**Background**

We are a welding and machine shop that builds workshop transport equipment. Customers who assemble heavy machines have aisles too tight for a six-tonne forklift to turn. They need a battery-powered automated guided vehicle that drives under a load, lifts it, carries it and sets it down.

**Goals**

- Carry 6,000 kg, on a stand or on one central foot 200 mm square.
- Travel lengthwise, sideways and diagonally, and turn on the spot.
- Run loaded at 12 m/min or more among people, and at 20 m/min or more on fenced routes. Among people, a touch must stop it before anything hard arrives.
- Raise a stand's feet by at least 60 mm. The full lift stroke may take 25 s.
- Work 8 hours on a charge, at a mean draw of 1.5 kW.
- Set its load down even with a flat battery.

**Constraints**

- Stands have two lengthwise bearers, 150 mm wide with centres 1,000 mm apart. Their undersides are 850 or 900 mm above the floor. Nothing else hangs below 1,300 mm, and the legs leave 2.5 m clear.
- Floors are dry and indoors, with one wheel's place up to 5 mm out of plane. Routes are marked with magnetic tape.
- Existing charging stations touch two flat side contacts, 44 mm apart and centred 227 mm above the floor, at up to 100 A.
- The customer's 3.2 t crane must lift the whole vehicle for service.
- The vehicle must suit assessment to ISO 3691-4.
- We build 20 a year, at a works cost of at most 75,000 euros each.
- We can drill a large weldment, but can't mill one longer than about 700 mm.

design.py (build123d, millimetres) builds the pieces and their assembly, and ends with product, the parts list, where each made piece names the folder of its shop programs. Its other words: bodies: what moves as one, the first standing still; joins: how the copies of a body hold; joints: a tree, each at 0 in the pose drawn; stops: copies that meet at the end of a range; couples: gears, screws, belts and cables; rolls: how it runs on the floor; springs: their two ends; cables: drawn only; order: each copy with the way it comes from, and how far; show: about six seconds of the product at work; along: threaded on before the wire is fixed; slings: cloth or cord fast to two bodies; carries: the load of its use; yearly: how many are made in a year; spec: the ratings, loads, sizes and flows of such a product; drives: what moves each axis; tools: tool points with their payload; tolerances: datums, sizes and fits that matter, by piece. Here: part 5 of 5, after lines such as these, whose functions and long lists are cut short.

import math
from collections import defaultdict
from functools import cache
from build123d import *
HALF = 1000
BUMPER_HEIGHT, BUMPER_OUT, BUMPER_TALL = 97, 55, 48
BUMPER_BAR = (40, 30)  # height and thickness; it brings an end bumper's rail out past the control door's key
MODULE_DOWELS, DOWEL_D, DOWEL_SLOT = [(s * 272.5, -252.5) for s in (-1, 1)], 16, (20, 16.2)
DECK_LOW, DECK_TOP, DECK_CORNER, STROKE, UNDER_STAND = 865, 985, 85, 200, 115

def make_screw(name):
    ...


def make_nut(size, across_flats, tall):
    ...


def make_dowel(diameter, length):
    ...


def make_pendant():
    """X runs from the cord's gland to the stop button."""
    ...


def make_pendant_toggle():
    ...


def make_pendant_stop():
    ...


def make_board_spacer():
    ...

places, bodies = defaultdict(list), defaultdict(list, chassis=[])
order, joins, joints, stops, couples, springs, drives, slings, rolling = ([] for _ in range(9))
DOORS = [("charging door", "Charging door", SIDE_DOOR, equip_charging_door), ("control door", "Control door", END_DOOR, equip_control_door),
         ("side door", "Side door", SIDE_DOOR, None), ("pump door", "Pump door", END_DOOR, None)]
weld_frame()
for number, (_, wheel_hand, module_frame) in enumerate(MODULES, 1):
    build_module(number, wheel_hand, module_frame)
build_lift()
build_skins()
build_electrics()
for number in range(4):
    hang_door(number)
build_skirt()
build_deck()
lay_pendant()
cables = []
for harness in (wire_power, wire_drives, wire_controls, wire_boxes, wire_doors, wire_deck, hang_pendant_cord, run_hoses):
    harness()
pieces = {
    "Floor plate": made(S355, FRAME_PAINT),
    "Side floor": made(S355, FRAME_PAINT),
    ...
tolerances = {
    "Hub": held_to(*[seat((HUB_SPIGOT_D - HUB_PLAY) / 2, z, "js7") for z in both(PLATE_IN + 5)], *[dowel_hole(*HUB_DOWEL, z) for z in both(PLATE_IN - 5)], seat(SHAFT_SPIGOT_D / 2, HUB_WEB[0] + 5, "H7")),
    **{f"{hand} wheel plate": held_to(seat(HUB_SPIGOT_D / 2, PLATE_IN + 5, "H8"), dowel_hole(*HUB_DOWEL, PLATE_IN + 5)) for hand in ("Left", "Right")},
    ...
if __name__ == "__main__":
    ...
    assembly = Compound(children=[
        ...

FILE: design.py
        *[spot * make_pendant() for spot in places["Pendant"]],  # Pendant
        *[spot * make_pendant_toggle() for spot in places["Pendant toggle"]],  # Pendant toggle
        *[spot * make_pendant_stop() for spot in places["Pendant stop"]],  # Pendant stop
        *[spot * make_board_spacer() for spot in places["Board spacer"]],  # Board spacer
        *[spot * make_dowel(10, 30) for spot in places["Hub dowel"]],  # Hub dowel
        *[spot * make_dowel(DOWEL_D, 40) for spot in places["Module dowel"]],  # Module dowel
        *[spot * make_nut(24, 36, 21.5) for spot in places["Droop nut"]],  # Droop nut
        *[spot * make_nut(24, 36, 12) for spot in places["Jam nut"]],  # Jam nut
        *[spot * make_nut(4, 7, 3.2) for spot in places["Hinge nut"]],  # Hinge nut
        *[spot * make_nut(5, 8, 4.7) for spot in places["Charging nut"]],  # Charging nut
        *[spot * make_nut(6, 10, 5.2) for spot in places["Contact nut"]],  # Contact nut
        *[spot * make_screw("Wheel plate screw, thread lock") for spot in places["Wheel plate screw, thread lock"]],  # Wheel plate screw, thread lock
        *[spot * make_screw("Hub screw, thread lock") for spot in places["Hub screw, thread lock"]],  # Hub screw, thread lock
        *[spot * make_screw("Housing screw, thread lock") for spot in places["Housing screw, thread lock"]],  # Housing screw, thread lock
        *[spot * make_screw("Reducer screw, thread lock") for spot in places["Reducer screw, thread lock"]],  # Reducer screw, thread lock
        *[spot * make_screw("Motor screw, thread lock") for spot in places["Motor screw, thread lock"]],  # Motor screw, thread lock
        *[spot * make_screw("Rail screw, thread lock") for spot in places["Rail screw, thread lock"]],  # Rail screw, thread lock
        *[spot * make_screw("Module bolt, thread lock") for spot in places["Module bolt, thread lock"]],  # Module bolt, thread lock
        *[spot * make_screw("Deck bolt, thread lock") for spot in places["Deck bolt, thread lock"]],  # Deck bolt, thread lock
        *[spot * make_screw("Cylinder screw, thread lock") for spot in places["Cylinder screw, thread lock"]],  # Cylinder screw, thread lock
        *[spot * make_screw("Guide screw, thread lock") for spot in places["Guide screw, thread lock"]],  # Guide screw, thread lock
        *[spot * make_screw("Stop disc screw, thread lock") for spot in places["Stop disc screw, thread lock"]],  # Stop disc screw, thread lock
        *[spot * make_screw("Foot screw, thread lock") for spot in places["Foot screw, thread lock"]],  # Foot screw, thread lock
        *[spot * make_screw("Unit screw, thread lock") for spot in places["Unit screw, thread lock"]],  # Unit screw, thread lock
        *[spot * make_screw("Bumper screw, thread lock") for spot in places["Bumper screw, thread lock"]],  # Bumper screw, thread lock
        *[spot * make_screw("End bumper screw, thread lock") for spot in places["End bumper screw, thread lock"]],  # End bumper screw, thread lock
        *[spot * make_screw("Skin screw, thread lock") for spot in places["Skin screw, thread lock"]],  # Skin screw, thread lock
        *[spot * make_screw("Sensor screw, thread lock") for spot in places["Sensor screw, thread lock"]],  # Sensor screw, thread lock
        *[spot * make_screw("Skirt screw, thread lock") for spot in places["Skirt screw, thread lock"]],  # Skirt screw, thread lock
        *[spot * make_screw("Small screw") for spot in places["Small screw"]],  # Small screw
        *[spot * make_screw("Hatch screw, thread lock") for spot in places["Hatch screw, thread lock"]],  # Hatch screw, thread lock
        *[spot * make_screw("Hinge screw, thread lock") for spot in places["Hinge screw, thread lock"]],  # Hinge screw, thread lock
        *[spot * make_screw("Charging screw, thread lock") for spot in places["Charging screw, thread lock"]],  # Charging screw, thread lock
        *[spot * make_screw("Contact stud") for spot in places["Contact stud"]],  # Contact stud
        *[spot * make_screw("Switch plate screw, thread lock") for spot in places["Switch plate screw, thread lock"]],  # Switch plate screw, thread lock
        *[spot * make_screw("Hood screw, thread lock") for spot in places["Hood screw, thread lock"]],  # Hood screw, thread lock
        *[spot * make_screw("Collar screw, thread lock") for spot in places["Collar screw, thread lock"]],  # Collar screw, thread lock
        *[spot * make_screw("Drive screw, thread lock") for spot in places["Drive screw, thread lock"]],  # Drive screw, thread lock
    ])

product = {
    "name": "Heavy load lifting AGV, 6 t, on four Mecanum wheels",
    "yearly": 20,
    "pieces": {name: piece if "bought" in piece else {"folder": name.lower().replace(" ", "_"), **piece} for name, piece in pieces.items()},
    "bodies": dict(bodies),
    "joins": joins,
    "joints": joints,
    "stops": stops,
    "couples": couples,
    "springs": springs,
    "slings": slings,
    "drives": drives,
    "tools": [{"on": "Large hatch-1", "at": [0, 0, DECK_TOP], "payload_kg": 6000}],
    "carries": [{"on": ["Deck top-1", "Large hatch-1"], "newtons": 58860}],
    "rolls": {"along": [1, 0, 0], "wheels": rolling},  # it also travels sideways and turns on the spot
    "cables": cables,
    "order": order,
    "tolerances": tolerances,
    "show": [{"move": {"lift": -UNDER_STAND}, "seconds": 1.5}, {"move": {"roll": 700}, "seconds": 2}, {"move": {"lift": 0}, "seconds": 1.5}, {"move": {"roll": 0}, "seconds": 2}],
    "spec": {"grams": 2100000,
             "watts": 1500,  # the mean draw at full speed, half of the way loaded
             "volts": 51.2, "run_hours": 8, "size": [2 * (HALF + BUMPER_BAR[1] + BUMPER_OUT), None, None]},
}
